**Background**

Small job shops cut mild steel, stainless and aluminium sheet with 3 kW fiber lasers. They need an open flat-sheet laser cutting machine that a crane can load from above. The laser source, chiller, fume fan and gas bottles stand beside it. The customer provides a closed laser area with interlocked access. About 120 machines a year will be built. It is a middle-priced product, so cost matters, but not ahead of cutting quality.

**Goals**

- Cut anywhere on a 3000 x 1500 mm sheet, up to 20 mm thick (700 kg).
- Move along and across the sheet at 80 m/min, accelerating at 0.6 g.
- Position within ±0.1 mm and repeat within ±0.05 mm, at 10 to 35 °C.
- Carry a 5 kg cutting head. Lower its nozzle to the sheet support, and lift it 100 mm clear of a 20 mm sheet.
- Let one person clear scrap from one long side, with the sheet in place.
- Let the operator move the controls aside. Their keyboard shelf must take a 250 N push.

**Constraints**

- Sheet support no higher than 1 m.
- Floor space 5.2 x 2.9 m and height 2.2 m, with every axis and the controls in any position; scrap removal excepted.
- Mass below 3000 kg, on an ordinary concrete floor.
- Supply: 400 V three-phase, 5 kW for the machine without laser and chiller.
- The laser's fiber ends in a water-cooled QBH plug. It may bend to 150 mm radius at rest and 200 mm where it moves.
- Nitrogen at up to 25 bar, oxygen at up to 10 bar.
- Fume leaves by two hoses of 250 mm bore.
- Electrical equipment and emergency stops to IEC 60204-1, with the stops also acting on the laser's interlock.
- Sparks, molten spatter and metal dust are present all day.

# The design

**What has to move**

The sheet weighs 3.0 x 1.5 x 0.02 m x 7850 = 706 kg. If the table moved, 0.6 g would take over 4 kN for the sheet alone, and the machine would need about 6 m of floor. So the sheet lies still and a gantry carries the head over it.

For the long axis I first consider a ball screw. At 3.3 m between bearings, a screw with a 28 mm core and one end fixed whips at roughly 490 rpm. Even with a 40 mm lead, a safe 390 rpm gives 16 m/min. Racks have no such limit. A module 2 helical pinion with 30 teeth moves 200 mm a turn, so 80 m/min is 400 rpm, or 2800 rpm at the motor through a 7:1 planetary reducer. The motor's limit is 3000.

One rack on one side would be cheaper. I estimate 163 kg for the gantry, 38 for the carriage and 7 for the slide with its head. Accelerating that 208 kg from one rack takes 208 x 5.9 x 0.893 = 1100 N m of yaw. The guide blocks stand 254 mm apart, so if one rail's pair held it, each would take 4.3 kN, and any slack there would grow 6.6 times at the far rail. I drive both sides.

Each 850 W servo gives 5.4 N m rated and 14.2 peak. At the rack that is 5.4 x 7 x 0.95 / 0.0318 = 1130 N, and 2970 N at peak. A 1.7 kg rotor of 65 mm diameter acts like 43 kg at the rack. The worst case has the carriage at one end: that side moves about 82 + 41 + 43 = 166 kg, and 0.6 g needs 980 N. The cross axis uses the same drive unit and needs (45 + 43) x 5.9 = 520 N. At top speed the motors give this torque only in bursts, but reaching 80 m/min takes only 0.23 s.

**A bed that stays straight, a beam that stays light**

The bed is welded from 150 x 150 x 10 square tube with legs every 1800 mm. With 123 kg on one side at mid-span, the top tube sags 1200 x 1800³ / (48 x 210 000 x 18.4 million) = 0.04 mm, before the post under it helps. A 100 x 100 x 6 tube would sag 0.2 mm, twice the position tolerance. The rail pads are milled after welding, with a rib between rail and rack that locates both.

The beam is an extruded 6063 section, 163 mm wide, with crossed inner ribs. Its 10 100 mm² over 1.66 m weighs 45 kg. A 160 x 160 x 8 steel tube weighs 63 kg and still needs rail seats welded on. Counting only the outer walls, the aluminium beam sags about 0.04 mm under the carriage. The die is worth paying for at 200 m a year, and rail and rack seats come almost finished; 1 mm of stock is milled off them.

The beam's ends sit on ledges in steel uprights, with four M10 screws and two dowels each. The seats float on their guide blocks until the beam is screwed and squared; then the dowels go in and the blocks are tightened.

One size 20 rail lies on top of the beam and one on its front, so the carriage is an L of two 20 mm aluminium plates, braced by ribs. The head needs a short, stiff stroke, and here a screw does suit: 16 x 10, with a 400 W braked servo, because the slide would otherwise drop when power goes. It gives 718 N rated, against about 85 N of weight with a 5 kg head. The stroke is 150 mm.

**Fire below, dust everywhere**

Forty 3 mm slats stand loose in slotted carriers, 80 mm apart, so a burnt one lifts out. They stay bare mild steel, since they are consumed. Scrap falls into five hoppers with 45 degree sides, and from these into five low carts that roll out under the left skirt. One long tray would be simpler, but 3 m of scrap is no load for one person.

Fume leaves through slots in an upright wall under each slope's eave, where falling pieces can't reach. Each side's openings total 53 000 mm², against 48 000 in its 250 mm outlet. The duct floors slope at 45 degrees to a slit over the carts, so dust runs out.

Pleated flame-resistant bellows cover the rails and racks of bed and beam. A central pump oils all twelve guide blocks, the ball nut and the three felt wheels on the racks.

**Stopping and feeding it**

Switchgear goes into the front box. Gas valves and oil pump hang under the rear deck, where the bed is open below, so no gas or oil enters the box. Leads, fiber and hoses run through three closed chains bent at 200 mm. The nitrogen passage in the head is 4 mm wide, seven times the area of a 1.5 mm nozzle.

Two emergency buttons open both channels of a safety relay. The laser's interlock opens at once while the drives brake; 0.3 s later the contactors drop. At full speed the gantry with its rotors holds ½ x 295 x 1.33² = 262 J, which the two drives absorb in about 44 mm if they share it evenly. With the carriage at one end, that side needs 50. The limit sensors trip 5 mm past the working range and the buffers are touched at 50, so the buffers take the last 5 mm or so, and whatever the drives' delay adds.

The console swings on a 32 mm C45 spindle. A 250 N push at the shelf's far corner, 0.6 m out, plus an estimated 25 kg of console gives about 250 N m, or 80 MPa in the spindle. The shelf's neck is worked harder, across its three button holes. In 4 mm sheet a push at a corner, which bends and twists it, would give about 336 MPa, close to yielding even in S355. So the shelf is 5 mm of S355. A push at the middle of the front edge then gives 250 x 165 / (76 x 5² / 6) = 130 MPa. At a corner the twist adds 3 x 250 x 250 / (76 x 5²) = 99 MPa of shear, and both together come to √(130² + 3 x 99²) = 215 MPa.

**How 120 a year are made**

The rest is mostly sawn tube, laser-cut and folded sheet, and milled plate. At this volume press tools and castings don't pay. Sheets too thin to tap take self-clinching nuts. Rails, racks, reducers, servos, screw, head, chains, bellows and switchgear are bought.

The bed is welded, milled, painted and levelled on six feet. Then come Y rails and racks, seats, beam, carriage with its drive unit, slide and head, the gantry's two drive units, front box, cladding, chains and covers, and last the console and carts. Each drive plate slides in slots to set its mesh. For service the hood draws off forward after four screws, with the fiber still plugged in.

**Check against the brief**

- Area: met, 3010 x 1500 mm, but with nothing to spare across, so a full sheet has to lie true. Cutting through 20 mm with 3 kW: to be tested. Sheet load: met; 7000 N over the 37 slats under it is about 190 N each, or at most 190 x 460 / 8 / (3 x 68² / 6) = 5 MPa of the steel's 235.
- Speed and acceleration: met by calculation, with the carriage at its worst place: 980 N of 2970 at the rack, and 2800 rpm of 3000.
- Accuracy: 3 m of steel rack grows 3000 x 15 x 0.000012 = 0.54 mm over 15 K, so the controller corrects both axes by two temperature sensors, one on the bed's right top tube and one on the beam's back. A sensor 1 K off leaves 3000 x 0.000012 = 0.04 mm of the 0.1 allowed. Accuracy after that, and repeatability: to be tested. Three arcminutes in a reducer is 0.03 mm at the rack, and there is no linear scale. The play between pinion and rack comes on top, and has to be taken out when the mesh is set. The aluminium beam grows 0.27 mm more than the steel bed over 15 K, which the uprights and rails must absorb; the side load this puts on the guide blocks has to be worked out.
- Head: met. The nozzle goes 3 mm below the slat tips and lifts 127 mm clear of a 20 mm sheet, where 100 is asked.
- Crane loading: missed for a full sheet lowered straight down. With the gantry parked at the rear, the hood still overhangs the sheet's end by nearly 90 mm, so the sheet must be set down further forward and slid back. Dragging 700 kg over toothed slats can crush or cut, so bed, rails, racks, chain and bellows must be lengthened at the rear by those 90 mm and room for a swinging sheet, and the front pockets deepened for the bellows' added folds; the floor space allows it. Support height: met, 878 mm of at most 1000.
- Scrap: met by layout, with carts 172 mm high under a skirt at 180; one person's pull on a full cart is to be tested. Fume capture: to be tested; all five bays draw at once, so the fan must serve them all.
- Console: swinging aside is met, by 80 degrees. The 250 N push is met by calculation at the middle of the shelf's front edge, with 130 MPa of the 355 at which S355 yields; at a corner, where the neck bends and twists at once, it is to be tested.
- Space: met, about 4.6 x 2.6 m and 1.95 m high, with chains and console at their extremes, in a space of 5.2 x 2.9 x 2.2 m.
- Mass: about 2500 kg, an estimate to be confirmed by weighing. Floor: met, 0.4 MPa even if only four feet carry, on concrete that stands 20 (C20/25).
- Power: rated motors and 24 V supply add up to 3.2 kW; short peaks to be tested.
- Fiber radii: met, 150 mm at rest and 200 in the chains, but with nothing over: dividers, not in the model yet, must keep the fiber from slipping inside mid-height there. Gas pressures: the valve set is rated for both; hose and head are to be tested. Hose outlets: met, 250 mm.
- Sparks, spatter and dust: to be tested. The vertical slide has only its hood, no bellows.
- Stops: laid out for a category 1 stop to IEC 60204-1; to be tested. Other electrical equipment: not yet shown to meet that standard. The front box's air outlet needs a filter against metal dust, as its fan has, and its open cable exit needs a seal; bonding and insulation are to be tested. Cost: not costed; parts and hours must be added up before release.

Two weak spots remain. The two buffers at each end of the bed take 200 J together and the carriage's single one takes 10, so they don't cover a gantry or a carriage running free at full speed. What breaks could hit someone at the console, so each must take its whole load and a fifth more, as the masses are estimates: 1.2 x ½ x 166 x 1.33², about 180 J, on the bed and 1.2 x ½ x 88 x 1.33², about 95 J, on the beam. The posts that hold the carriage's buffers would bend under that, so they must be made stronger too. What has to be worked out is the room for all this: only 44 mm are free between the bed's rail pad and the folded bellows, and the carriage's buffer meets a saddle 20 mm thick. The bed's bellows open to 55.6 mm a fold of an allowed 56 when a buffer is spent, which leaves almost no reserve, so the longer ones need a few folds more than their added length takes.

**The sheet still lands under the hood**

The model that follows has neither the longer bed nor the stronger buffers and posts yet. They hold up its release.

design.py (build123d, millimetres) builds the pieces and their assembly, and ends with product, the parts list, where each made piece names the folder of its shop programs. Its other words: bodies: what moves as one, the first standing still; joins: how the copies of a body hold; joints: a tree, each at 0 in the pose drawn; stops: copies that meet at the end of a range; couples: gears, screws, belts and cables; cables: drawn only; order: each copy with the way it comes from, and how far; show: about six seconds of the product at work; slings: cloth or cord fast to two bodies; carries: the load of its use; yearly: how many are made in a year; spec: the ratings, loads, sizes and flows of such a product; drives: what moves each axis; tools: tool points with their payload. Part 1 of 6:

FILE: design.py
"""Open-table fiber laser cutter, 3000 x 1500: welded bed, gantry on two rack drives, carriage, ball-screw slide and autofocus head.

+x runs along the bed toward the console (the machine's Y axis), +y across it toward the chain shelf (its X axis).
Gantry pieces are drawn from the beam's centre line, carriage pieces from the head's centre plane, both with z from the floor.
"""

import math
from functools import cache
from itertools import repeat
from typing import NamedTuple

from build123d import *


GANTRY_X, CARRIAGE_Y, NOZZLE_Z, ARM_ANGLE = -100, 35, 917, 82
Y_RANGE, X_RANGE, Z_RANGE, FOCUS_RANGE, ARM_RANGE = (-1525, 1485), (-785, 715), (-42, 108), (-12, 12), (-60, 20)  # z ends 3 under the slats' tips
# Past each end of the working range: where the sensor trips, where the buffer is touched, and where it is spent
Y_OVER, X_OVER = (5, 50, 70), (2, 20, 34)

# Cladding
SHEET, HEAVY_SHEET, PLATE = 2, 3, 20
END_X, SIDE_Y, SKIRT_Z, TOP_Z, RIM_W = 2050, 990, 180, 865, 14
BAY_X, WING_Y, WING_R, SEAM_Y = 1720, 1205, 100, 1095
BAND_Z, FIELD_Y, FIELD_R = (767, 835), -525, 75
DOT_Y, DOT_PITCH, DOT_ROWS = -918, 111, ((260, 40), (341, 32), (432, 20), (542, 10), (664, 5))
SHELF_Z, SHELF_LIP, DECK_X = 505, 35, -1550
STUB_D, STUB_Y, STUB_Z, STUB_OUT, DUCT_T = 250, 550, 470, 85, 1.5

# Bed frame: welded tube
TUBE, TUBE_WALL, TUBE_R, FRAME_Y = 150, 10, 20, 880
FRAME_X, LEG_PITCH, FOOT_Z = -155, 1800, 75
CROSS_W, CROSS_H, CROSS_WALL, CROSS_R = 80, 120, 8, 16
PAD_Z, PAD_T, PAD_Y, PAD_RIB = 800, 25, (826, 896), 4
FRAME_TOP, FRAME_LOW, FRAME_IN = PAD_Z - PAD_T, SKIRT_Z + SHEET, FRAME_Y - TUBE / 2
LEG_XS = [FRAME_X + k * LEG_PITCH for k in (-1, 0, 1)]
SPAN_XS = [FRAME_X + k * LEG_PITCH / 2 for k in (-1, 1)]
SPAN_L, CLIP_PITCH, CLIP_W, CLIP_Y = LEG_PITCH - TUBE, 600, 60, 922
REAR_TUBE_X, DECK_TUBE_X = LEG_XS[0] - TUBE / 2 + CROSS_W / 2, DECK_X + 25
FOOT_D, FOOT_H, STUD_D, STUD_L, STUD_FLATS = 160, 38, 24, 110, (-72, -56)

# Table
TABLE_X, SLATS, SLAT_PITCH, SLAT_L, SLAT_Z = 120, 40, 80, 1580, (778, 878)
TOOTH_PITCH, TOOTH_H, TOOTH_TIP, SLAT_NOTCH = 32, 24, 3, 8
BAYS, BAY_PITCH, BULKHEAD_T, COMB_YS, COMB_Z, COMB_SEAT = 5, 624, 8, (230, 640), (700, 820), 40
STATION_XS = [TABLE_X + (k - BAYS / 2) * BAY_PITCH for k in range(BAYS + 1)]
BAY_XS = [x + BAY_PITCH / 2 for x in STATION_XS[:-1]]
BAY_L, COMB_L, CROSS_TOP = BAY_PITCH - BULKHEAD_T, SLATS * SLAT_PITCH / 2, FRAME_LOW + CROSS_H

# Hoppers, fume ducts and scrap carts
HOPPER_Y, HOPPER_TOP, CHUTE_Z, CHUTE_LIP = 540, (FRAME_IN - 6, 745), 440, 160
EAVE_Z, DUCT_Z = HOPPER_TOP[1] - (HOPPER_TOP[0] - HOPPER_Y), CROSS_TOP + 3  # the duct's roof and floor slope at 45 degrees
PLENUM_Y, PLENUM_H, PLENUM_DEPTH = (410, 800), 2 * (STUB_Z - DUCT_Z), 120
TRAY_L, TRAY_W, TRAY_Z, WHEEL_D, CASTOR_PITCH = 1140, 350, (66, 172), 50, (240, 960)
HANDLE_D, HANDLE_R, HANDLE_Y, HANDLE_Z = 16, 40, (-930, -420), 125
GUIDE_T, GUIDE_H, GUIDE_PLAY, GUIDE_MOUTH, GUIDE_FLARE = 5, 30, 4, -855, (12, 60)


class Guide(NamedTuple):
    """A profile rail and its square block, to ISO 12090 sizes."""
    rail_w: float
    rail_h: float
    screw: int
    seat: float
    block_w: float
    block_l: float
    height: float
    gap: float
    across: float
    along: float
    tapped: float


Y_GUIDE, X_GUIDE, Z_GUIDE = Guide(23, 22, 6, 13, 48, 84, 40, 5.5, 35, 35, 8), Guide(20, 17.5, 5, 9, 44, 78, 30, 4.6, 32, 36, 6), Guide(15, 15, 4, 9.5, 34, 61, 28, 4.3, 26, 26, 5)
RAIL_PITCH, RAIL_X, RAIL_Y, Y_RAIL_L, X_RAIL_L, Z_RAIL_L = 60, -108, 838, 3500, 1780, 330

# Rack drives: helical module 2, 200 mm a turn of the pinion
MODULE, PINION_TEETH, OILER_TEETH, TURN, RATIO, BACKLASH = 2, 30, 17, 200, 7, 0.15
RACK_PITCH = TURN / PINION_TEETH
PINION_R, OILER_R = TURN / math.tau, OILER_TEETH * RACK_PITCH / math.tau
HELIX = math.acos(MODULE * math.pi / RACK_PITCH)
FLANK = math.atan(math.tan(math.radians(20)) / math.cos(HELIX))
RACK, RACK_BACK, RACK_HOLES, Y_RACK_L, X_RACK_L = 24, 22, 125, 3260, 1720
PINION_Y, PINION_Z, OILER_OFF, SHAFT_D, KEY_W = 925, (2, 28), 56, 22, 6
DRIVE_Z, DRIVE_L, DRIVE_W, DRIVE_T, DRIVE_HOLES, OPENING_D = 72, 176, 96, 12, (152, 56), 84
REDUCER_D, REDUCER_L, REDUCER_PILOT, REDUCER_PCD = 90, 110, 60, 76


class Servo(NamedTuple):
    """An AC servo motor with an IEC square flange."""
    flange: float
    length: float
    pilot: float
    pcd: float
    screw: int
    lug: float
    shaft_d: float
    shaft_l: float


BIG_SERVO, Z_SERVO = Servo(130, 138, 110, 145, 8, 12, 19, 46), Servo(60, 132, 50, 70, 5, 8, 14, 30)

# Gantry
BEAM_W, BEAM_Y, BEAM_Z, SKIM, SHOULDER = 160, 830, 990, 1, 3
TOP_RAIL_X, TOP_RAIL_Z, FRONT_RAIL_Z, X_RACK_Z, TROUGH_X, TROUGH_Z = 58, 1174, 1044, 1164, (-56, 40), 1146
X_RACK_BACK, BEAM_BOLT_X, BEAM_BOLT_ZS, DOWEL_Z, DOWEL_D, DOWEL_L = -76, 64, (1004, 1136), 1152, 8, 40
SEAT_X, SEAT_Y, SEAT_Z, Y_BLOCK_XS = (-158, 182), (810, 974), PAD_Z + Y_GUIDE.height, (-115, 139)
SEAT_T, WAY_FRAME_T, APRON_Y = PLATE - SKIM, 8, (SEAT_Y[0] - SHEET, SEAT_Y[0])
UPRIGHT_T, UPRIGHT_W = 25, 150
SEAT_TOP, UPRIGHT_Y = SEAT_Z + SEAT_T, (BEAM_Y - SHOULDER, BEAM_Y - SHOULDER + UPRIGHT_T)
Y_DRIVE_Z = SEAT_TOP + DRIVE_T - DRIVE_Z
HOUSING_X, HOUSING_Z, HOUSING_BEVEL, FRAME_T = (-162, 186), (868, 1255), 20, 4
HOUSING_Y = (UPRIGHT_Y[1], 1003)
WEB_Y = (HOUSING_Y[0], HOUSING_Y[0] + HEAVY_SHEET)
HOUSING_FOOT, HOUSING_FOOT_Y = (25, 30, 20), 958
# A fold closes to 3 with its stiffener, and opens to twice its depth less 8; both hold where the buffers are spent.
FOLD_X, FOLD_Z, FOLD_LIP_Z, FOLD_END_Y, X_FOLDS, X_FOLD_DEPTH = (-115, 177), (965, 1251), 1190, 990, 42, 25
WAY_Y, WAY_Z, WAY_HEM, Y_FOLDS, Y_FOLD_DEPTH, CLOTH = (793, 973), (782, 862), PAD_Z + 3, 60, 32, 0.5
POCKET_X, POCKET_Y, POCKET_Z = 1828, (WAY_Y[0] - 2, WAY_Y[1] + 2), (WAY_Z[0] - 3, TOP_Z - 5)  # the front bellows fold away under the lid
Y_BUFFER, X_BUFFER = (40, 40, 8), (20, 30, 6)  # diameter, length and stud
STOP_Y, STOP_Z, STOP_BLOCK, STRIKER = 918, 805, (50, 40, 50), (60, 36, 55)
SENSOR_Y, SENSOR_D, SENSOR_GAP, FLAG = 962, 12, 3, (100, 12, 80)
X_BUFFER_X, X_STOP_Z, X_STOP_Y, X_SENSOR_X, X_LUG_Z = 5, 1212, (UPRIGHT_Y[1], UPRIGHT_Y[1] + PLATE), 28, (1156, 1172)

# Carriage and slide
X_BLOCK_Y, CARRIAGE_HALF, NECK = 60, 100, 66
BACK_X = BEAM_W / 2 + X_GUIDE.height
FACE_X, DECK_Z = BACK_X + PLATE, TOP_RAIL_Z + X_GUIDE.height
CARRIAGE_Z, SADDLE_TOP, SADDLE_REAR, RIB_Y = (975, 1338), DECK_Z + PLATE, -114, (50, NECK)
X_PINION_X = X_RACK_BACK + RACK_BACK + PINION_R
RISER_W, RISER_H, RISER_LIP, Z_RAIL_Y, Z_RAIL_Z, Z_BLOCK_ZS = 20, 20, 2, 48, 1140, (1052, 1157)
SLIDE_BACK = FACE_X + RISER_H + Z_GUIDE.height
SLIDE_FACE, SLIDE_Z, SLIDE_HALF = SLIDE_BACK + 15, (1005, 1215), 66
SCREW_X, SCREW_D, LEAD, NUT_D, NUT_Z = FACE_X + 25, 16, 10, 28, (1092, 1132)
FIXED_Z, FLOATING_Z, COUPLING_Z, MOUNT_T, Z_SENSOR_X, Z_SENSOR_Z = (1262, 1287), (1000, 1020), (1300, 1336), 12, FACE_X + 2.5, 1240
Z_MOTOR_Z, MAST_T, MAST_TOP, Z_SENSOR_Y = CARRIAGE_Z[1] + MOUNT_T, 10, 1425, -18

# Central oiling: a metering distributor on each seat, on the carriage and on the slide
NIPPLE_L, NIPPLE_DROP, OUTLET_PITCH, OUTLET_H = 10, 6, 9, 30
SEAT_OIL_HOLES, SADDLE_OIL_HOLE, NUT_OIL_HOLE = [(-96, 949), (108, 949)], (96, 0), (-52, 1194)
Z_NIPPLE_ZS = [z + side * (Z_GUIDE.block_l + NIPPLE_L) / 2 for z, side in zip(Z_BLOCK_ZS, (1, -1))]

# Carriage covers
HOOD_X, HOOD_HALF, HOOD_Z, HOOD_BEVEL, MOUTH_Z = (190, 358), 110, (965, 1500), 46, 1095
ARM_REAR, ARM_Z, PORT_X, ROOF_GAP = -300, 1370, -160, 10
SHIELD_Y, SHIELD_TOP = 78, 1255
BOX_Z = 1260

# Cutting head: four M6 at 100 x 76
HEAD_AXIS, HEAD_HOLES, HEAD_HOLE_Z, HEAD_H, LENS_D = 75.5, (100, 76), 111, 364, 30

# Cable carriers
CHAIN_R, CHAIN_H, CHAIN_W, NARROW_W, BEND_LINKS, CHAIN_WALL = 200, 75, 155, 130, 8, 2
LINK = 2 * CHAIN_R * math.sin(math.pi / 2 / BEND_LINKS)
Y_LINKS, X_LINKS, Z_LINKS = (22, 11), (16, 6), (2, 4)  # fixed and moving run; the Y and X loops are drawn out to half the travel and an end link
Y_CHAIN_X, Y_CHAIN_Y, X_CHAIN_X, X_CHAIN_Y, Z_CHAIN_Z = -1210, 1115, -230, -450, 1660
X_TRAY_Z, X_TRAY_LIP, X_TRAY_Y = 1017, 48, 1003
CHAIN_RISE = CHAIN_R + CHAIN_H / 2
Y_LEDGE_Z, X_LEDGE_Z = SHELF_Z + 2 * CHAIN_R, X_TRAY_Z + 2 * CHAIN_R
Z_CHAIN_X = SLIDE_FACE + MAST_T + CHAIN_H / 2 - CHAIN_R
WINDOW_AT, WINDOW = (-115, 1001), (48, 62, 10)  # from the Y chain into the right housing: width, height and corner
BEAM_PORT_AT, BEAM_PORT = (-121, 1065), (58, 92, 10)  # from each housing onto the tray
WEDGE_X, WEDGE_Y, WEDGE_Z, WEDGE_KNEE, WEDGE_NOSE = (-235, 100), (1005, 1200), (862, 1050), -100, 910
SPACER_X, SPACER, SPACER_WALL, BRACKET_T = (-300, -150), (120, 40), 4, 4
Y_LANE_PITCH, FIBER_LANE, FIBER_D, CLAMP_X, CLAMP_L = 11.5, 64, 10, 800, 30
Y_LANES = [FIBER_LANE - 15 - k * Y_LANE_PITCH for k in range(10, -1, -1)]

# Console
PIVOT, ARM_L, ARM_AXIS_Z, ARM_TUBE, ARM_WALL, POST_WALL = (1806, 916), 426, 58, 60, 3, 5
SLEEVE, SLEEVE_WALL, SLEEVE_R, MITRE, PLUG_IN, ARM_SOCKET_X = 70, 4, 8, 22.5, 60, 135
SLACK = (SLEEVE - ARM_TUBE) / 2 - SLEEVE_WALL
SLEEVE_L, ELBOW_CUT, SOCKET_Z, DESK_Z, POST_PORT_Z = 85, 32, 794, 893, 870
HUB_D, HUB_Z, HUB_FLAT, SPINDLE_D, BUSH_D, BRACKET_Z, PIN_D, PIN_R = 80, (27, 146), 26, 32, 38, SKIRT_Z - PLATE, 16, 52
DESK_TURN, DESK_X, DESK_W, DESK_NECK, DESK_T, DESK_TABS = -128, (-52, 120, 265), 500, 144, 5, ((105, 150), (190, 235))
SCREEN_W, SCREEN_H, SCREEN_T, SCREEN_TILT, SCREEN_FOOT, VESA = 315, 511, 22, 12, (49, 932), 100
STAND_W, STAND_TOP, STAND_REAR = 130, 1135, -45
BUTTON_X, BUTTON_PITCH, BUTTON_L = 100, 46, 24  # reset, emergency stop and key switch between screen and keyboard, short enough to swing over the lid
REAR_STOP_AT = (-END_X, -720, 760)  # the second emergency stop

# Switchgear on the front box's back wall: name, y, z, width, height, depth
WALL_X = BAY_X + HEAVY_SHEET
GEAR = {
    "Main breaker": ([-720], 680, 76, 130, 90), "Line filter": ([-600], 680, 70, 190, 85), "Contactor": ([-490, -400], 680, 56, 90, 95),
    "Servo drive": ([-250, -130, -10], 680, 70, 160, 180), "Z servo drive": ([100], 680, 40, 160, 170), "Power supply": ([230], 680, 63, 125, 114),
    "Safety relay": ([340], 680, 45, 100, 115), "Controller": ([560], 680, 210, 150, 70),
}
# Gas and oil stay out of that box: they hang far apart on a plate under the rear deck, where the bed is open below
SERVICE_X, SERVICE_W, SERVICE_TOP, FILLER_AT, FILLER_D = REAR_TUBE_X + 20, 700, 830, (60, 48), 60
SERVICE = {"Gas valve set": ([280], 500, 90, 80, 70), "Oil pump": ([-260], 720, 150, 170, 130)}
BOXED = {name: (x, *sizes) for x, units in ((WALL_X, GEAR), (SERVICE_X, SERVICE)) for name, sizes in units.items()}
BOARD_AT, BOARD_W, BOARD_H, BOARD_T, BOARD_HOLES, BOARD_OFF = (500, 400), 160, 100, 1.6, (150, 90), 10
BOARD_PLUGS = {"right sensors": (-52, 38), "left sensors": (-14, 38), "Z sensor": (20, 38), "controller": (52, 30),
               "supply": (-58, -38), "fan": (-34, -38), "oil pump": (-8, -38), "brake": (18, -38), "gas valves": (48, -38)}
FAN_AT, FAN, EXIT_Z, PORT_AT, PORT = (1900, -300), 120, (440, 640), (630, 547), (174, 70, 17)
GLAND_D, GLAND_AT, END_WALL_Y = 25, (1950, 620), (SHEET - SIDE_Y, 2 * SHEET - SIDE_Y)
STAY, STAY_WALL, STAY_YS = 20, 2, (-650, 50, 750)
INLET_AT, INLET_D, PANEL_HOLE, KEY_NOTCH = (1950, 740), 40, 22.5, (3.2, 13)  # IEC 60947 22 mm operators
SWITCH_AT = (BAY_X, 1100, 700)  # on the wing's rear face, within the 600 to 1900 of IEC 60204-1
ARM_HOLE, DROP_AT = 200, (1851, 1000)  # the console's leads drop through the floor, and loop into the arm

X, Y, Z = Vector(1, 0, 0), Vector(0, 1, 0), Vector(0, 0, 1)
SIDES, CUT = (1, -1), Mode.SUBTRACT
PITCH = {3: 0.5, 4: 0.7, 5: 0.8, 6: 1, 8: 1.25, 10: 1.5, 12: 1.75, 24: 3}
CLEARANCE = {3: 3.4, 4: 4.5, 5: 5.5, 6: 6.6, 8: 9, 10: 11, 12: 13.5}
COUNTERBORE = {4: 7.5, 5: 9.5, 6: 11, 8: 14.5}
CLINCH = {4: (5.4, 7.9), 5: (6.4, 8.7)}  # self-clinching nuts: shank and body
CAP_HEAD, BUTTON_HEAD = {3: 5.5, 4: 7, 5: 8.5, 6: 10, 8: 13, 10: 16, 12: 18}, {4: (7.6, 2.2), 5: (9.5, 2.75), 6: (10.5, 3.3)}


# ---------------------------------------------------------------- features

def about(size, middle=0):
    return middle - size / 2, middle + size / 2


def mid(span):
    return sum(span) / 2


def row(count, pitch, middle=0):
    return [middle + (k - (count - 1) / 2) * pitch for k in range(count)]


def square(pitch_a, pitch_b=None):
    return [(a, b) for a in about(pitch_a) for b in about(pitch_b or pitch_a)]


def block(x, y, z, mode=Mode.ADD):
    """A box between two values on each axis."""
    with Locations((mid(x), mid(y), mid(z))):
        Box(abs(x[1] - x[0]), abs(y[1] - y[0]), abs(z[1] - z[0]), mode=mode)


def rod(starts, way, d, length, mode=Mode.ADD):
    """Round bosses or holes from each start along way."""
    add([Solid.make_cylinder(d / 2, length, Plane(start, z_dir=way)) for start in starts], mode=mode)


def pull(axis, span, sketch, mode=Mode.ADD):
    """Extrudes a sketch along x (drawn in y, z), y (drawn in x, z) or z (drawn in x, y)."""
    low, high = sorted(span)
    plane = {"x": Plane.YZ.offset(low), "y": Plane.XZ.offset(-high), "z": Plane.XY.offset(low)}[axis]
    extrude(plane * sketch, high - low, dir=plane.z_dir, mode=mode)


def turned(points, at=(0, 0), mode=Mode.ADD):
    """Revolves a half section (radius, z) about an upright axis."""
    revolve(Pos(*at) * (Plane.XZ * outline(points)), Axis((*at, 0), Z), mode=mode)


def corners(points, closed):
    """Lines through points (a, b) or (a, b, radius), with those corners rounded."""
    spots, edges, stops = [Vector(p[0], p[1]) for p in points], [], []
    for k, point in enumerate(points):
        here, radius = spots[k], point[2] if len(point) > 2 else 0
        if not radius:
            stops.append((here, None, here))
            continue
        back, on = (spots[k - 1] - here).normalized(), (spots[(k + 1) % len(spots)] - here).normalized()
        half = math.radians(back.get_angle(on)) / 2
        stops.append((here + back * (radius / math.tan(half)), here + (back + on).normalized() * (radius / math.sin(half) - radius), here + on * (radius / math.tan(half))))
    for k, (start, crown, end) in enumerate(stops):
        if crown is not None:
            edges.append(Edge.make_three_point_arc(start, crown, end))
        if (closed or k < len(stops) - 1) and (stops[(k + 1) % len(stops)][0] - end).length > 1e-6:
            edges.append(Edge.make_line(end, stops[(k + 1) % len(stops)][0]))
    return edges


def outline(points):
    """A sketch face through its corners."""
    face = Face(Wire(corners(points, True)))
    return face if face.normal_at().Z > 0 else -face


def rectangle(a, b, radius=0):
    return outline([(a[0], b[0], radius), (a[1], b[0], radius), (a[1], b[1], radius), (a[0], b[1], radius)])


def opening(size, at=(0, 0), grown=0):
    """A cable port of a width, height and corner radius, or the line that runs round it at a distance."""
    return rectangle(about(size[0] + 2 * grown, at[0]), about(size[1] + 2 * grown, at[1]), size[2] + grown)


def beside(points, distance):
    """The line that runs at a distance to the left of an open line of corners."""
    spots = [Vector(p[0], p[1]) for p in points]
    lefts = [Z.cross((b - a).normalized()) for a, b in zip(spots, spots[1:])]
    pairs = zip([lefts[0], *lefts], [*lefts, lefts[-1]])
    return [tuple(spot + (m + n) * (distance / (1 + m.dot(n))))[:2] for spot, (m, n) in zip(spots, pairs)]


def folded(points, t):
    """Section of a folded sheet that lies to the left of the line; the inside radius is t unless a corner gives its own."""
    near, far = [tuple(p[:2]) for p in points], beside(points, t)
    for k in range(1, len(points) - 1):
        a, b, c = (Vector(p[0], p[1]) for p in points[k - 1:k + 2])
        left, inside = (b - a).cross(c - b).Z > 0, points[k][2] if len(points[k]) > 2 else t
        near[k], far[k] = (*near[k], inside + t * left), (*far[k], inside + t * (not left))
    return outline(near + far[::-1])


def hollow(w, h, wall, radius):
    """Section of a rectangular tube."""
    return Face(rectangle(about(w), about(h), radius).outer_wire(), [rectangle(about(w - 2 * wall), about(h - 2 * wall), radius - wall).outer_wire()])


def pan(a, b, depth, t):
    """A tray on z = 0, folded up on all sides; its walls meet at their inner edges, where they are welded."""
    relief, inset = 2 * t + 1, t + 0.2
    for axis, along, across in (("x", a, b), ("y", b, a)):
        pull(axis, (along[0] + relief, along[1] - relief), folded([(across[0], depth), (across[0], 0), (across[1], 0), (across[1], depth)], t))
        for wall in ((across[0], across[0] + t), (across[1] - t, across[1])):
            block(*((along[0] + inset, along[1] - inset), wall)[::1 if axis == "x" else -1], (relief + t, depth))


def bevelled(a, b, bevel):
    """A rectangle with its corners cut off."""
    return [(a[0] + bevel, b[0]), (a[1] - bevel, b[0]), (a[1], b[0] + bevel), (a[1], b[1] - bevel), (a[1] - bevel, b[1]), (a[0] + bevel, b[1]), (a[0], b[1] - bevel), (a[0], b[0] + bevel)]


class Screws(NamedTuple):
    """A pattern of screws. Each place lies on the joint face, with -z into the tapped piece; grip is what the head clamps."""
    at: list
    d: int
    length: float
    grip: float
    button: bool = False

    def on(self, *frames):
        return self._replace(at=[frame * place for frame in frames for place in self.at])

    def plus(self, *others):
        return self._replace(at=[place for pattern in (self, *others) for place in pattern.at])

    def part(self, first, last):
        return self._replace(at=self.at[first:last])

    def both(self):
        """The pattern and its mirror image on the left side."""
        flip = lambda v: Vector(v.X, -v.Y, v.Z)
        return self._replace(at=self.at + [Plane(flip(p.position), z_dir=flip(p.z_axis.direction)).location for p in self.at])

    def heads(self):
        return [place * Pos(0, 0, self.grip) for place in self.at]

    def cut(self, *steps):
        add([Solid.make_cylinder(d / 2, high - low, Plane(p * Pos(0, 0, low))) for p in self.at for d, low, high in steps], mode=CUT)

    def clear(self, thickness=None):
        """Clearance holes, counterbored where the piece is thicker than the grip."""
        self.cut((CLEARANCE[self.d], 0, self.grip), *([(COUNTERBORE[self.d], self.grip, thickness)] if thickness else []))

    def depth(self):
        return math.ceil(self.length - self.grip + 2 * PITCH[self.d])

    def tap(self, through=None):
        """Tapped holes: through a wall, or blind with the drill three pitches deeper."""
        pilot = (round(self.d - PITCH[self.d] + 0.01, 1), -self.depth() - 3 * PITCH[self.d], -self.depth())
        self.cut((self.d, -(through or self.depth()), 0), *([] if through else [pilot]))

    def seat(self, thickness):
        """Holes for self-clinching nuts, where a sheet is too thin to tap."""
        self.cut((CLINCH[self.d][0], -thickness, 0))

    def threads(self, depth=None):
        return [{"male": False, "d": self.d, "pitch": PITCH[self.d], "from": tuple(p.position), "to": tuple((p * Pos(0, 0, -(depth or self.depth()))).position)} for p in self.at]

    def name(self):
        return f"{'ISO7380' if self.button else 'ISO4762'} M{self.d}x{self.length}"


def aim(point, way):
    """A place whose -z points along way."""
    return Plane(point, z_dir=-way).location


def screws(points, way, d, length, grip, button=False):
    return Screws([aim(point, way) for point in points], d, length, grip, button)


# ---------------------------------------------------------------- frames

GANTRY = Pos(GANTRY_X, 0, 0)
CARRIAGE = GANTRY * Pos(0, CARRIAGE_Y, 0)
HEAD = Pos(SLIDE_FACE + HEAD_AXIS, 0, NOZZLE_Z)
ARM = Pos(*PIVOT) * Rot(0, 0, ARM_ANGLE)
POST = ARM * Pos(ARM_L, 0, 0)
DESK = POST * Rot(0, 0, DESK_TURN)
SCREEN = Pos(SCREEN_FOOT[0], 0, SCREEN_FOOT[1]) * Rot(0, -SCREEN_TILT, 0)
WAYS = [Pos(RAIL_X, 0, 0), Pos(RAIL_X, 0, 0) * Rot(0, 0, 180)]
TOP_TUBES = [Pos(FRAME_X, 0, 0), Pos(FRAME_X, 0, 0) * Rot(0, 0, 180)]
Y_RAIL, Y_RACK = Pos(0, RAIL_Y, PAD_Z), Pos(0, PINION_Y - PINION_R, PAD_Z)
X_RAILS = [Pos(TOP_RAIL_X, 0, TOP_RAIL_Z) * Rot(0, 0, 90), Plane((BEAM_W / 2, 0, FRONT_RAIL_Z), Y, X).location]
X_RACK = Pos(X_PINION_X - PINION_R, 0, X_RACK_Z) * Rot(0, 0, -90)
Z_RAILS = [Plane((FACE_X + RISER_H, side * Z_RAIL_Y, Z_RAIL_Z), Z, X).location for side in SIDES]
FACING = [Location(), Rot(0, 0, 180)]  # the two blocks of a rail turn their oil nipples to each other
Y_BLOCKS = [Pos(x, 0, 0) * Y_RAIL * turn for x, turn in zip(Y_BLOCK_XS, FACING)]
X_BLOCKS = [Pos(0, side * X_BLOCK_Y, 0) * rail * turn for rail in X_RAILS for side, turn in zip(SIDES, FACING[::-1])]
Z_BLOCKS = [Pos(0, 0, z - Z_RAIL_Z) * rail * turn for rail in Z_RAILS for z, turn in zip(Z_BLOCK_ZS, FACING)]
RISERS = [rail * turn for rail, turn in zip(Z_RAILS, FACING)]
RACKS = [WAYS[0] * Y_RACK, WAYS[1] * Y_RACK, GANTRY * X_RACK]
DRIVES = [GANTRY * Pos(0, side * PINION_Y, Y_DRIVE_Z) * Rot(0, 0, 180) for side in SIDES] + [CARRIAGE * Pos(X_PINION_X, 0, X_RACK_Z)]
OILER_AT = [(OILER_OFF, PINION_Y - PINION_R + OILER_R), (X_PINION_X - PINION_R + OILER_R, OILER_OFF)]
OILERS = [GANTRY * Pos(OILER_AT[0][0], side * OILER_AT[0][1], PAD_Z) for side in SIDES] + [CARRIAGE * Pos(*OILER_AT[1], X_RACK_Z)]
MOTOR, Z_MOTOR = Pos(0, 0, DRIVE_Z + REDUCER_L), Pos(SCREW_X, 0, Z_MOTOR_Z) * Rot(0, 0, 180)
Y_CHAIN = Pos(Y_CHAIN_X, Y_CHAIN_Y, SHELF_Z + CHAIN_RISE)
X_CHAIN = Pos(X_CHAIN_X, X_CHAIN_Y, X_TRAY_Z + CHAIN_RISE) * Rot(0, 0, 90)
Z_CHAIN = Plane((Z_CHAIN_X, 0, Z_CHAIN_Z), -Z, X).location
BOARD = Plane((WALL_X + BOARD_OFF, *BOARD_AT), Y, X).location
ELBOW = ARM * Pos(ARM_L - SLACK, 0, ARM_AXIS_Z + SLACK)
SLEEVES = [ELBOW * Pos(-ELBOW_CUT, 0, 0), ELBOW * Plane((0, 0, ELBOW_CUT), -Z, -X).location]
CARTS = [Pos(x, 0, 0) for x in BAY_XS]
STRIKERS = [Pos(x + side * STRIKER[0] / 2, STOP_Y + 2, SEAT_Z) for x, side in zip(SEAT_X, SIDES)]
STOP_OFF = GANTRY_X + Y_RANGE[1] + Y_OVER[1] + SEAT_X[1] + WAY_FRAME_T + Y_BUFFER[1] - RAIL_X
Y_STOPS = [Pos(side * STOP_OFF, STOP_Y, FRAME_TOP) * turn for side, turn in zip(SIDES, FACING)]
CLAMP = Pos(CLAMP_X, Y_CHAIN_Y + FIBER_LANE, SHELF_Z)
JUNCTION_AT = (-120, WEB_Y[1], 918)
SEAT_METERS = [Plane((-JUNCTION_AT[0], side * WEB_Y[1], JUNCTION_AT[2]), Z, Y * side).location for side in SIDES]
METERS = [Plane((BACK_X, 0, 1303), Y, -X).location, Plane((SLIDE_FACE + MAST_T, -51, 1300), Z, X).location]  # on the carriage and on the slide
BUTTONS = [DESK * Pos(BUTTON_X, y, DESK_Z + DESK_T) for y in row(3, BUTTON_PITCH)]
REAR_STOP, SWITCH = aim(REAR_STOP_AT, X), Plane(SWITCH_AT, Z, X).location
# Temperature sensors, in the frames of the top tube and the beam, and where their leads leave them
BED_THERMO, BEAM_THERMO, THERMO_TAIL = Plane((300, FRAME_Y + TUBE / 2, 700), -Z, Y).location, Plane((-BEAM_W / 2, 760, 1106), Y, -X).location, (40, 0, 4)
THERMOS = [TOP_TUBES[0] * BED_THERMO, GANTRY * BEAM_THERMO]


def meshed(rack, centre, radius):
    """The place of a wheel at centre, turned into mesh with the rack."""
    spot = (rack.inverse() * centre).position
    return rack * Pos(spot) * Rot(0, 0, -math.degrees((spot.X - spot.Z * math.tan(HELIX)) / radius) % 360)


PINIONS = [meshed(rack, drive, PINION_R) for rack, drive in zip(RACKS, DRIVES)]


# ---------------------------------------------------------------- screw patterns
# Screws on the moving links, the rails, the racks and the swivel are set with medium thread locker.

def rail_screws(guide, count, screw_l, under=0):
    return screws([(x, 0, -under) for x in row(count, RAIL_PITCH)], -Z, guide.screw, screw_l, guide.seat + under)


def block_screws(guide, screw_l, grip):
    return screws([(x, y, guide.height) for x, y in square(guide.along, guide.across)], -Z, guide.screw, screw_l, grip)


def rack_screws(length):
    return screws([(x, 9 - RACK_BACK, 0) for x in row(length // RACK_HOLES, RACK_HOLES)], -Z, 6, 30, 17)


def flange_screws(servo, screw_l):
    return screws([(x, y, 0) for x, y in square(servo.pcd / math.sqrt(2))], -Z, servo.screw, screw_l, servo.lug)


def chain_screws(links, moving, inner):
    """Two screws through the floor of a carrier's end link."""
    sign = 1 if moving else -1
    z = sign * (CHAIN_R - CHAIN_H / 2 if inner else CHAIN_RISE)
    return screws([(links[moving] * LINK - 25, y, z) for y in about(80)], Z * (-sign if inner else sign), 5, 8, CHAIN_WALL, True)


def gear_screws(name):
    return screws([(0, 0, z) for z in about(BOXED[name][4] + 14)], -X, 5, 10, 4)


Y_RAIL_SCREWS, X_RAIL_SCREWS, Z_RAIL_SCREWS = rail_screws(Y_GUIDE, 58, 25), rail_screws(X_GUIDE, 28, 20), rail_screws(Z_GUIDE, 6, 40, RISER_H + SKIM)
Y_BLOCK_SCREWS, X_BLOCK_SCREWS, Z_BLOCK_SCREWS = block_screws(Y_GUIDE, 25, SEAT_T), block_screws(X_GUIDE, 18, 13), block_screws(Z_GUIDE, 12, 8)
Y_RACK_SCREWS, X_RACK_SCREWS = rack_screws(Y_RACK_L), rack_screws(X_RACK_L)
CLIP_SCREWS = screws([(span - FRAME_X + x, CLIP_Y, FRAME_TOP) for span in SPAN_XS for x in row(3, CLIP_PITCH)], -Z, 6, 12, HEAVY_SHEET, True)
SKIRT_SCREWS = screws([(x, 0, 0) for x in row(3, CLIP_PITCH)], Z, 6, 12, SHEET, True)
SPANS = [Pos(x, side * FRAME_Y, FRAME_LOW) for side in SIDES for x in SPAN_XS]
CROSS_SCREWS = screws([(0, y, 0) for y in row(3, CLIP_PITCH)], Z, 6, 12, SHEET, True)
REAR_TUBE, DECK_TUBE = Pos(REAR_TUBE_X, 0, FRAME_LOW), Pos(DECK_TUBE_X, 0, FRAME_TOP) * Rot(0, 180, 0)
DECK_SCREWS = screws([(12 - END_X + 4, y, TOP_Z - SHEET) for y in row(3, CLIP_PITCH)], -Z, 4, 8, SHEET, True)
LEG_SCREWS = screws([(TUBE / 2, 0, z) for z in (240, 400, 580)], -X, 8, 16, HEAVY_SHEET)
LEGS = [Pos(x, side * FRAME_Y, 0) for x in LEG_XS for side in SIDES]
LID_SCREWS = screws([(BAY_X, y, 845) for y in row(3, CLIP_PITCH)], X, 5, 8, SHEET, True)
PANEL_SCREWS = screws([(END_X - 18, y, FRAME_LOW) for y in row(6, 404, 50)], Z, 4, 8, SHEET, True)
BEAM_SCREWS = screws([(x, BEAM_Y, z) for x in about(2 * BEAM_BOLT_X) for z in BEAM_BOLT_ZS], -Y, 10, 45, UPRIGHT_Y[1] - BEAM_Y)
DOWELS = screws([(x, BEAM_Y, DOWEL_Z) for x in about(2 * BEAM_BOLT_X)], -Y, DOWEL_D, DOWEL_L, BEAM_SCREWS.grip)
STRIKER_SCREWS = screws([(x, 0, 0) for x in about(30)], -Z, 8, 35, SEAT_T)
DRIVE_SCREWS = screws([(x, y, DRIVE_Z - DRIVE_T) for x, y in square(*DRIVE_HOLES)], -Z, 8, 30, DRIVE_T + 1.6)
REDUCER_SCREWS = screws([(x, y, DRIVE_Z) for x, y in square(REDUCER_PCD / math.sqrt(2))], Z, 6, 16, 5.5)
MOTOR_SCREWS, Z_MOTOR_SCREWS = flange_screws(BIG_SERVO, 25), flange_screws(Z_SERVO, 16)
PINION_SCREW = screws([(0, 0, PINION_Z[0] + 1)], Z, 8, 20, 5)
WAY_SCREWS = screws([(0, y, mid((SEAT_Z, SEAT_TOP))) for y in about(110, mid(WAY_Y))], -X, 5, 16, WAY_FRAME_T, True)
WAY_FRAMES = [Pos(SEAT_X[1], 0, 0), Pos(SEAT_X[0], 2 * mid(WAY_Y), 0) * Rot(0, 0, 180)]
WEB_SCREWS = screws([(x, UPRIGHT_Y[1], 925) for x in about(120)], -Y, 6, 16, HEAVY_SHEET)
HOUSING_FOOT_SCREWS = screws([(x, HOUSING_FOOT_Y, SEAT_TOP) for x in about(HOUSING_X[1] - HOUSING_X[0] - 2 * SHEET - HOUSING_FOOT[0], mid(HOUSING_X))], -Z, 6, 30, HOUSING_FOOT[2])
APRON_SCREWS = screws([(x, SEAT_Y[0], mid((SEAT_Z, SEAT_TOP))) for x in about(80, 20)], Y, 5, 10, SHEET, True)
SIDE_SCREWS = screws([(x, HOUSING_Y[1], z) for x, z in [*((x, z) for x in (HOUSING_X[0] + 11, HOUSING_X[1] - 11) for z in (930, 1040, 1150)), *((x, HOUSING_Z[1] - 11) for x in about(150, mid(HOUSING_X)))]], -Y, 4, 8, SHEET, True)
JUNCTION_SCREWS = screws([(JUNCTION_AT[0], JUNCTION_AT[1], JUNCTION_AT[2] + z) for z in about(60)], -Y, 4, 10, 4)
METER_SCREWS = screws([(x, 0, 0) for x in about(60)], -Z, 4, 10, 4)
CLAMP_SCREWS = screws([(x, 0, 0) for x in about(CLAMP_L + 16)], -Z, 5, 10, 4)
X_TRAY_SCREWS = screws([(-BEAM_W / 2, y, X_TRAY_Z + 62) for y in row(5, 380)], X, 5, 10, HEAVY_SHEET, True)
WEDGE_SCREWS = screws([(x, WEDGE_Y[0], z) for x, z in ((-125, 950), (-60, 990), (-60, 885), (40, 885))], -Y, 4, 8, HEAVY_SHEET, True)
SADDLE_SCREWS = screws([(BACK_X, y, mid((DECK_Z, SADDLE_TOP))) for y in (-52, -20, 20, 52)], -X, 8, 25, 11)
RIB_SCREWS = screws([(x, mid(RIB_Y), SADDLE_TOP) for x in (-75, 78)], -Z, 5, 35, 25)
RIB_END_SCREWS = screws([(BACK_X, mid(RIB_Y), 1248)], -X, 5, 20, 14)
NECK_SCREWS = screws([(x, NECK, 1245) for x in (-50, 40)], -Y, 4, 10, SHEET, True)
BOX_SCREWS = screws([(x, mid(RIB_Y), BOX_Z) for x in (-104, 58)], -Z, 5, 12, SHEET, True)
HOOD_SCREWS = screws([(x, HOOD_HALF - SHEET, z) for x, z in ((-60, 1383), (120, 1383), (212, 1383), (212, 1280))], -Y, 4, 8, SHEET, True)
SUPPORT_SCREWS = screws([(FACE_X, y, mid(span)) for span in (FIXED_Z, FLOATING_Z) for y in about(46)], -X, 6, 35, 25)
MOUNT_SCREWS = screws([(mid((BACK_X, FACE_X)), y, CARRIAGE_Z[1]) for y in about(78)], -Z, 6, 25, MOUNT_T)
NUT_SCREWS = screws([(SCREW_X + x, y, NUT_Z[1]) for x, y in square(27)], -Z, 5, 18, 10)
NUT_BLOCK_SCREWS = screws([(SLIDE_BACK, y, NUT_Z[0] + z) for y in about(41) for z in (6, 19)], -X, 5, 16, 9)
HEAD_SCREWS = screws([(SLIDE_FACE, y, NOZZLE_Z + HEAD_HOLE_Z + z) for y in about(HEAD_HOLES[0]) for z in (0, HEAD_HOLES[1])], -X, 6, 16, 5.5)
MAST_SCREWS = screws([(SLIDE_FACE, y, z) for y in about(104) for z in (1184, 1204)], -X, 5, 20, MAST_T)
Y_CHAIN_SCREWS = [chain_screws(Y_LINKS, 0, False), chain_screws(Y_LINKS, 1, True)]
X_CHAIN_SCREWS = [chain_screws(X_LINKS, 0, False), chain_screws(X_LINKS, 1, True)]
Z_CHAIN_SCREWS = [chain_screws(Z_LINKS, 0, True), chain_screws(Z_LINKS, 1, True)]
VESA_SCREWS = screws([(0, y, 115 + z) for y, z in square(VESA)], X, 4, 10, SHEET, True)
STAND_SCREWS = screws([(STAND_REAR + 14, STAND_W / 2, z) for z in (925, 960, 1100)], -Y, 4, 8, SHEET)
BOARD_SCREWS = screws([(x, y, 0) for x, y in square(*BOARD_HOLES)], -Z, 3, 6, BOARD_T)
FAN_SCREWS = screws([(FAN_AT[0] + x, FAN_AT[1] + y, FRAME_LOW) for x, y in square(105)], -Z, 4, 30, 25)
EARTH_SCREW, EARTH_D = screws([(TUBE / 2, 0, 490)], -X, 6, 10, 1), 6
WALL_STUDS = screws([(WALL_X, y, 500) for y in (INLET_AT[1], -760)], -X, EARTH_D, 12, 1)  # the supply's earth, and the bonding leads
TAIL_STUDS = screws([(END_X - 50, END_WALL_Y[0], z) for z in (260, 800)], -Y, 6, 16, SHEET)
PANEL_STUD, LID_STUD = screws([(END_X - 17, -700, FRAME_LOW + SHEET)], -Z, EARTH_D, 12, 1), screws([(BAY_X, -740, 847)], -X, EARTH_D, 12, 1)
SOCKET_SCREWS = screws([(ARM_TUBE / 2, 0, z) for z in about(50, mid((SOCKET_Z, DESK_Z)))], -X, 5, 10, SLEEVE_WALL, True)
SLEEVE_SCREWS = screws([(x, 0, SLEEVE_WALL - SLEEVE / 2) for x in about(26, PLUG_IN / 2 - SLEEVE_L)], Z, 5, 10, SLEEVE_WALL, True)
SWIVEL_SCREW, SPINDLE_SCREW = screws([(0, 0, HUB_Z[0] - 3)], Z, 12, 25, 6), screws([(0, 0, BRACKET_Z)], -Z, 12, 40, PLATE)
GLANDS = [GLAND_AT, DROP_AT]
GEAR_PLACES = {name: [Pos(x, y, z) for y in ys] for name, (x, ys, z, *_) in BOXED.items()}
GEAR_SCREWS, SERVICE_SCREWS = (Screws.plus(*(gear_screws(name).on(*GEAR_PLACES[name]) for name in units)) for units in (GEAR, SERVICE))
BUFFER_STUD = screws([(0, 0, STOP_Z - FRAME_TOP)], X, Y_BUFFER[2], 2 * Y_BUFFER[2], 0)
THERMO_SCREW = screws([(0, 0, 0)], -Z, 5, 8, 2, True)


# ---------------------------------------------------------------- bed frame

def make_top_tube():
    with BuildPart() as tube:
        pull("x", about(2 * LEG_PITCH + TUBE), Pos(FRAME_Y, FRAME_TOP - TUBE / 2) * hollow(TUBE, TUBE, TUBE_WALL, TUBE_R))
        CLIP_SCREWS.tap(TUBE_WALL)
        THERMO_SCREW.on(BED_THERMO).tap(TUBE_WALL)
    return tube.part


def make_lower_tube():
    with BuildPart() as tube:
        pull("x", about(SPAN_L), Pos(0, TUBE / 2) * hollow(TUBE, TUBE, TUBE_WALL, TUBE_R))
        SKIRT_SCREWS.tap(TUBE_WALL)
    return tube.part


def make_leg():
    with BuildPart() as leg:
        pull("z", (FOOT_Z + PLATE, FRAME_TOP - TUBE), hollow(TUBE, TUBE, TUBE_WALL, TUBE_R))
        LEG_SCREWS.tap(TUBE_WALL)
        EARTH_SCREW.tap(TUBE_WALL)
    return leg.part


def make_post():
    with BuildPart() as post:
        pull("z", (FRAME_LOW + TUBE, FRAME_TOP - TUBE), hollow(TUBE, TUBE, TUBE_WALL, TUBE_R))
        rod([(TUBE / 2, 0, 400)], -X, 9, TUBE_WALL, CUT)  # vent
    return post.part


def make_cross_tube():
    with BuildPart() as tube:
        pull("y", about(2 * FRAME_IN), Pos(0, CROSS_H / 2) * hollow(CROSS_W, CROSS_H, CROSS_WALL, CROSS_R))
        CROSS_SCREWS.tap(CROSS_WALL)
    return tube.part


def make_foot_plate():
    with BuildPart() as plate:
        pull("z", (0, PLATE), rectangle(about(TUBE), about(TUBE), TUBE_R))
        rod([(0, 0, 0)], Z, STUD_D, PLATE, CUT)
    return plate.part


FOOT_PROFILE = [(STUD_D / 2, 0), (FOOT_D / 2 - 2, 0), (FOOT_D / 2, 2), (FOOT_D / 2, 18), (34, FOOT_H), (STUD_D / 2, FOOT_H)]


def make_foot_pad():
    with BuildPart() as pad:
        turned(FOOT_PROFILE)
    return pad.part


RIB_SIDES = (RAIL_Y + Y_GUIDE.rail_w / 2, PINION_Y - PINION_R - RACK_BACK)


def make_rail_pad():
    """Rail and rack are pushed against the two sides of the rib before their screws are tightened.
    Each side's pad is two bars, butt welded and milled one after the other, since the router's table is 3000 long"""
    with BuildPart() as pad:
        block((0, Y_RAIL_L / 2), PAD_Y, (FRAME_TOP, PAD_Z))
        block((0, Y_RAIL_L / 2), RIB_SIDES, (PAD_Z, PAD_Z + PAD_RIB))
        Y_RAIL_SCREWS.on(Y_RAIL).tap()
        Y_RACK_SCREWS.on(Y_RACK).tap()
    return pad.part


def make_mirrored_rail_pad():
    with BuildPart() as pad:
        mirror(make_rail_pad(), Plane.YZ)
    return pad.part


def make_stop_block():
    length, width, height = STOP_BLOCK
    with BuildPart() as stop:
        block((0, length), about(width), (0, height))
        BUFFER_STUD.tap()
    return stop.part


def make_limit_flag():
    length, thickness, height = FLAG
    with BuildPart() as flag:
        block(about(length), about(thickness), (-height, 0))
    return flag.part


def bulkhead(ducts):
    inner, outer, top = HOPPER_Y + 6, PLENUM_Y[1] - 8, DUCT_Z + PLENUM_H - 8
    way = [(inner, DUCT_Z + 14), (outer, DUCT_Z + 14 + outer - inner), (outer, top), (inner + top - EAVE_Z, top), (inner, EAVE_Z)]
    with BuildPart() as wall:
        block(about(BULKHEAD_T), about(2 * FRAME_IN), (CROSS_TOP, COMB_Z[0] + COMB_SEAT))
        with Locations([(0, side * y, mid(COMB_Z)) for side in SIDES for y in COMB_YS]):
            Box(BULKHEAD_T, BULKHEAD_T + 0.2, COMB_Z[1] - COMB_Z[0], mode=CUT)  # seats of the slat carriers
        for side in SIDES if ducts else ():
            pull("x", about(BULKHEAD_T), outline([(side * y, z, 5) for y, z in way]), CUT)
    return wall.part


def make_bulkhead():
    return bulkhead(True)


def make_front_bulkhead():
    return bulkhead(False)


PLENUM_X = STATION_XS[0] - BULKHEAD_T / 2 - PLENUM_DEPTH
STUB_L = PLENUM_X + END_X + STUB_OUT


def make_fume_duct():
    """The duct's floor and outer wall between two bulkheads. Dust slides down it and out by the slit in the hopper's side."""
    foot, (outer, top) = HOPPER_Y + SHEET * math.sqrt(0.5), HOPPER_TOP
    with BuildPart() as duct:
        pull("x", about(BAY_L), folded([(foot, DUCT_Z), (outer + SHEET, DUCT_Z + outer + SHEET - foot), (outer + SHEET, top + 20)], SHEET))
    return duct.part


def make_plenum():
    """Leads a duct into its stub, behind the rear bulkhead."""
    with BuildPart() as plenum:
        pan((PLENUM_Y[0] - STUB_Y, PLENUM_Y[1] - STUB_Y), about(PLENUM_H), PLENUM_DEPTH, SHEET)
        rod([(0, 0, 0)], Z, STUB_D - 8, SHEET, CUT)
    return plenum.part


def make_exhaust_stub():
    with BuildPart() as stub:  # takes a 250 mm duct hose
        turned([(STUB_D / 2 - DUCT_T, 0), (STUB_D / 2, 0), (STUB_D / 2, STUB_L), (STUB_D / 2 - DUCT_T, STUB_L)])
    return stub.part


def make_hopper_side():
    """An unbroken slope, and under its eave an upright wall through which the fume leaves."""
    outer, top = HOPPER_TOP
    with BuildPart() as side:
        pull("x", about(BAY_L), folded([(HOPPER_Y, FRAME_LOW), (HOPPER_Y, EAVE_Z), (outer, top), (outer, top + 24)], HEAVY_SHEET))
        for x in about(BAY_PITCH):
            block(about(CROSS_W + 1, x), (0, outer), (FRAME_LOW, CROSS_TOP + 0.5), CUT)
        with BuildSketch(Plane.XZ.offset(-HOPPER_Y)):
            with Locations((0, EAVE_Z - 70)), GridLocations(50, 0, 8, 1):
                SlotOverall(90, 8, rotation=90)
            with Locations((0, DUCT_Z + 6)):
                SlotOverall(420, 12)  # the dust slit; with the slots, those of five bays are as large as one stub
        extrude(amount=HEAVY_SHEET, mode=CUT)
    return side.part


def make_end_chute():
    """Slopes at 60 degrees from a bulkhead to a lip that hangs over the cart."""
    with BuildPart() as chute:
        pull("y", about(2 * (HOPPER_Y - HEAVY_SHEET)), folded([(-BAY_L / 2, CHUTE_Z + 25), (-BAY_L / 2, CHUTE_Z), (-CHUTE_LIP, FRAME_LOW + 2)], HEAVY_SHEET))
    return chute.part


def guide_line():
    half, (flare, lead) = TRAY_W / 2 + GUIDE_PLAY, GUIDE_FLARE
    leg = [(half + flare, GUIDE_MOUTH), (half, GUIDE_MOUTH + lead, GUIDE_T), (half, TRAY_L / 2, GUIDE_T)]
    return [(-x, y, *r) for x, y, *r in leg] + leg[::-1]


def make_cart_guide():
    """A hoop of flat bar with a flared mouth: it leads a cart in under the left skirt, and stops it under the hopper."""
    with BuildPart() as guide:
        pull("z", (FRAME_LOW - GUIDE_H, FRAME_LOW), folded(guide_line(), GUIDE_T))
    return guide.part


def make_scrap_tray():
    with BuildPart() as tray:
        pan(about(TRAY_W), about(TRAY_L), TRAY_Z[1] - TRAY_Z[0], SHEET)
    return tray.part


def handle_line():
    leg = [((TRAY_W + HANDLE_D) / 2, HANDLE_Y[1]), ((TRAY_W + HANDLE_D) / 2, HANDLE_Y[0], HANDLE_R)]
    return [(-x, y, *r) for x, y, *r in leg] + leg[::-1]


def make_cart_handle():
    path = Wire(corners(handle_line(), False))
    with BuildPart() as handle:
        with BuildSketch(Plane(path @ 0, z_dir=path % 0)):
            Circle(HANDLE_D / 2)
        sweep(path=path)
    return handle.part


def make_service_plate():
    half, back = SERVICE_W / 2, SERVICE_X - 40
    with BuildPart() as plate:
        pull("z", (CROSS_TOP, SERVICE_TOP), folded([(back, -half), (SERVICE_X, -half), (SERVICE_X, half), (back, half)], HEAVY_SHEET))
        SERVICE_SCREWS.seat(HEAVY_SHEET)
    return plate.part


def make_slat_carrier():
    with BuildPart() as comb:
        block((-COMB_L / 2, COMB_L / 2 - 15), about(BULKHEAD_T), COMB_Z)
        with Locations([(x, 0, SLAT_Z[0] + SLAT_NOTCH) for x in row(SLATS // 2, SLAT_PITCH)]):
            Box(HEAVY_SHEET + 0.4, 2 * BULKHEAD_T, 50, align=(Align.CENTER, Align.CENTER, Align.MIN), mode=CUT)
    return comb.part


def make_slat():
    root, height = SLAT_Z[1] - SLAT_Z[0] - TOOTH_H, SLAT_Z[1] - SLAT_Z[0]
    teeth = [point for y in row(SLAT_L // TOOTH_PITCH, TOOTH_PITCH) for point in ((y - TOOTH_PITCH / 2, root), (y - TOOTH_TIP / 2, height), (y + TOOTH_TIP / 2, height))]
    with BuildPart() as slat:
        pull("x", about(HEAVY_SHEET), outline([(SLAT_L / 2, root), (SLAT_L / 2, 0), (-SLAT_L / 2, 0), (-SLAT_L / 2, root), *teeth, (-teeth[0][0], root)]))
        with Locations([(0, side * y, 0) for side in SIDES for y in COMB_YS]):
            Box(HEAVY_SHEET, BULKHEAD_T + 3, 2 * SLAT_NOTCH, mode=CUT)  # so that a sheet can't drag it along its length
    return slat.part

# ---------------------------------------------------------------- cladding

def side_panel(side, front):
    """Each side is two sheets, since the brake is 3000 long"""
    span = (FRAME_X, BAY_X if side > 0 else END_X - SHEET) if front else (SHEET - END_X, FRAME_X)
    flange, face = about(SPAN_L - 10, SPAN_XS[front]), [(FRAME_Y - 20, SKIRT_Z), (SIDE_Y, SKIRT_Z), (SIDE_Y, TOP_Z), (SIDE_Y - RIM_W, TOP_Z)]
    with BuildPart() as panel:
        pull("x", span, folded([(side * y, z) for y, z in face][::side], SHEET))
        for notch in ((span[0], flange[0]), (flange[1], span[1])):
            block(notch, (0, side * SIDE_Y), (0, SKIRT_Z + 2 * SHEET + 1), CUT)
        SKIRT_SCREWS.on(Pos(SPAN_XS[front], side * FRAME_Y, FRAME_LOW)).clear()
        if front and side < 0:
            block((BAY_X - 4, END_X), (0, -SIDE_Y), (TOP_Z - 2 * SHEET - 1, TOP_Z), CUT)
            TAIL_STUDS.cut((TAIL_STUDS.d, -SHEET, 0))
        if front and side > 0:
            pull("y", (SIDE_Y - SHEET, SIDE_Y), opening(PORT, PORT_AT), CUT)  # cable port
    return panel.part


def make_right_rear_panel():
    return side_panel(1, 0)


def make_right_front_panel():
    return side_panel(1, 1)


def make_left_rear_panel():
    return side_panel(-1, 0)


def make_left_front_panel():
    return side_panel(-1, 1)


def make_panel_clip():
    with BuildPart() as clip:
        pull("x", about(CLIP_W), folded([(-14, 0), (SIDE_Y - SHEET - CLIP_Y, 0), (SIDE_Y - SHEET - CLIP_Y, 36)], HEAVY_SHEET))
        rod([(0, 0, 0)], Z, CLEARANCE[6], HEAVY_SHEET, CUT)
    return clip.part


def chain_shelf(span, anchor):
    with BuildPart() as shelf:
        pull("x", span, folded([(SIDE_Y + HEAVY_SHEET, SHELF_Z - 40), (SIDE_Y + HEAVY_SHEET, SHELF_Z - HEAVY_SHEET), (WING_Y, SHELF_Z - HEAVY_SHEET), (WING_Y, SHELF_Z + SHELF_LIP)], HEAVY_SHEET))
        if anchor:
            Y_CHAIN_SCREWS[0].on(Y_CHAIN).plus(CLAMP_SCREWS.on(CLAMP)).seat(HEAVY_SHEET)
    return shelf.part


def make_rear_shelf():
    return chain_shelf((SHEET - END_X, FRAME_X), False)


def make_front_shelf():
    return chain_shelf((FRAME_X, BAY_X), True)
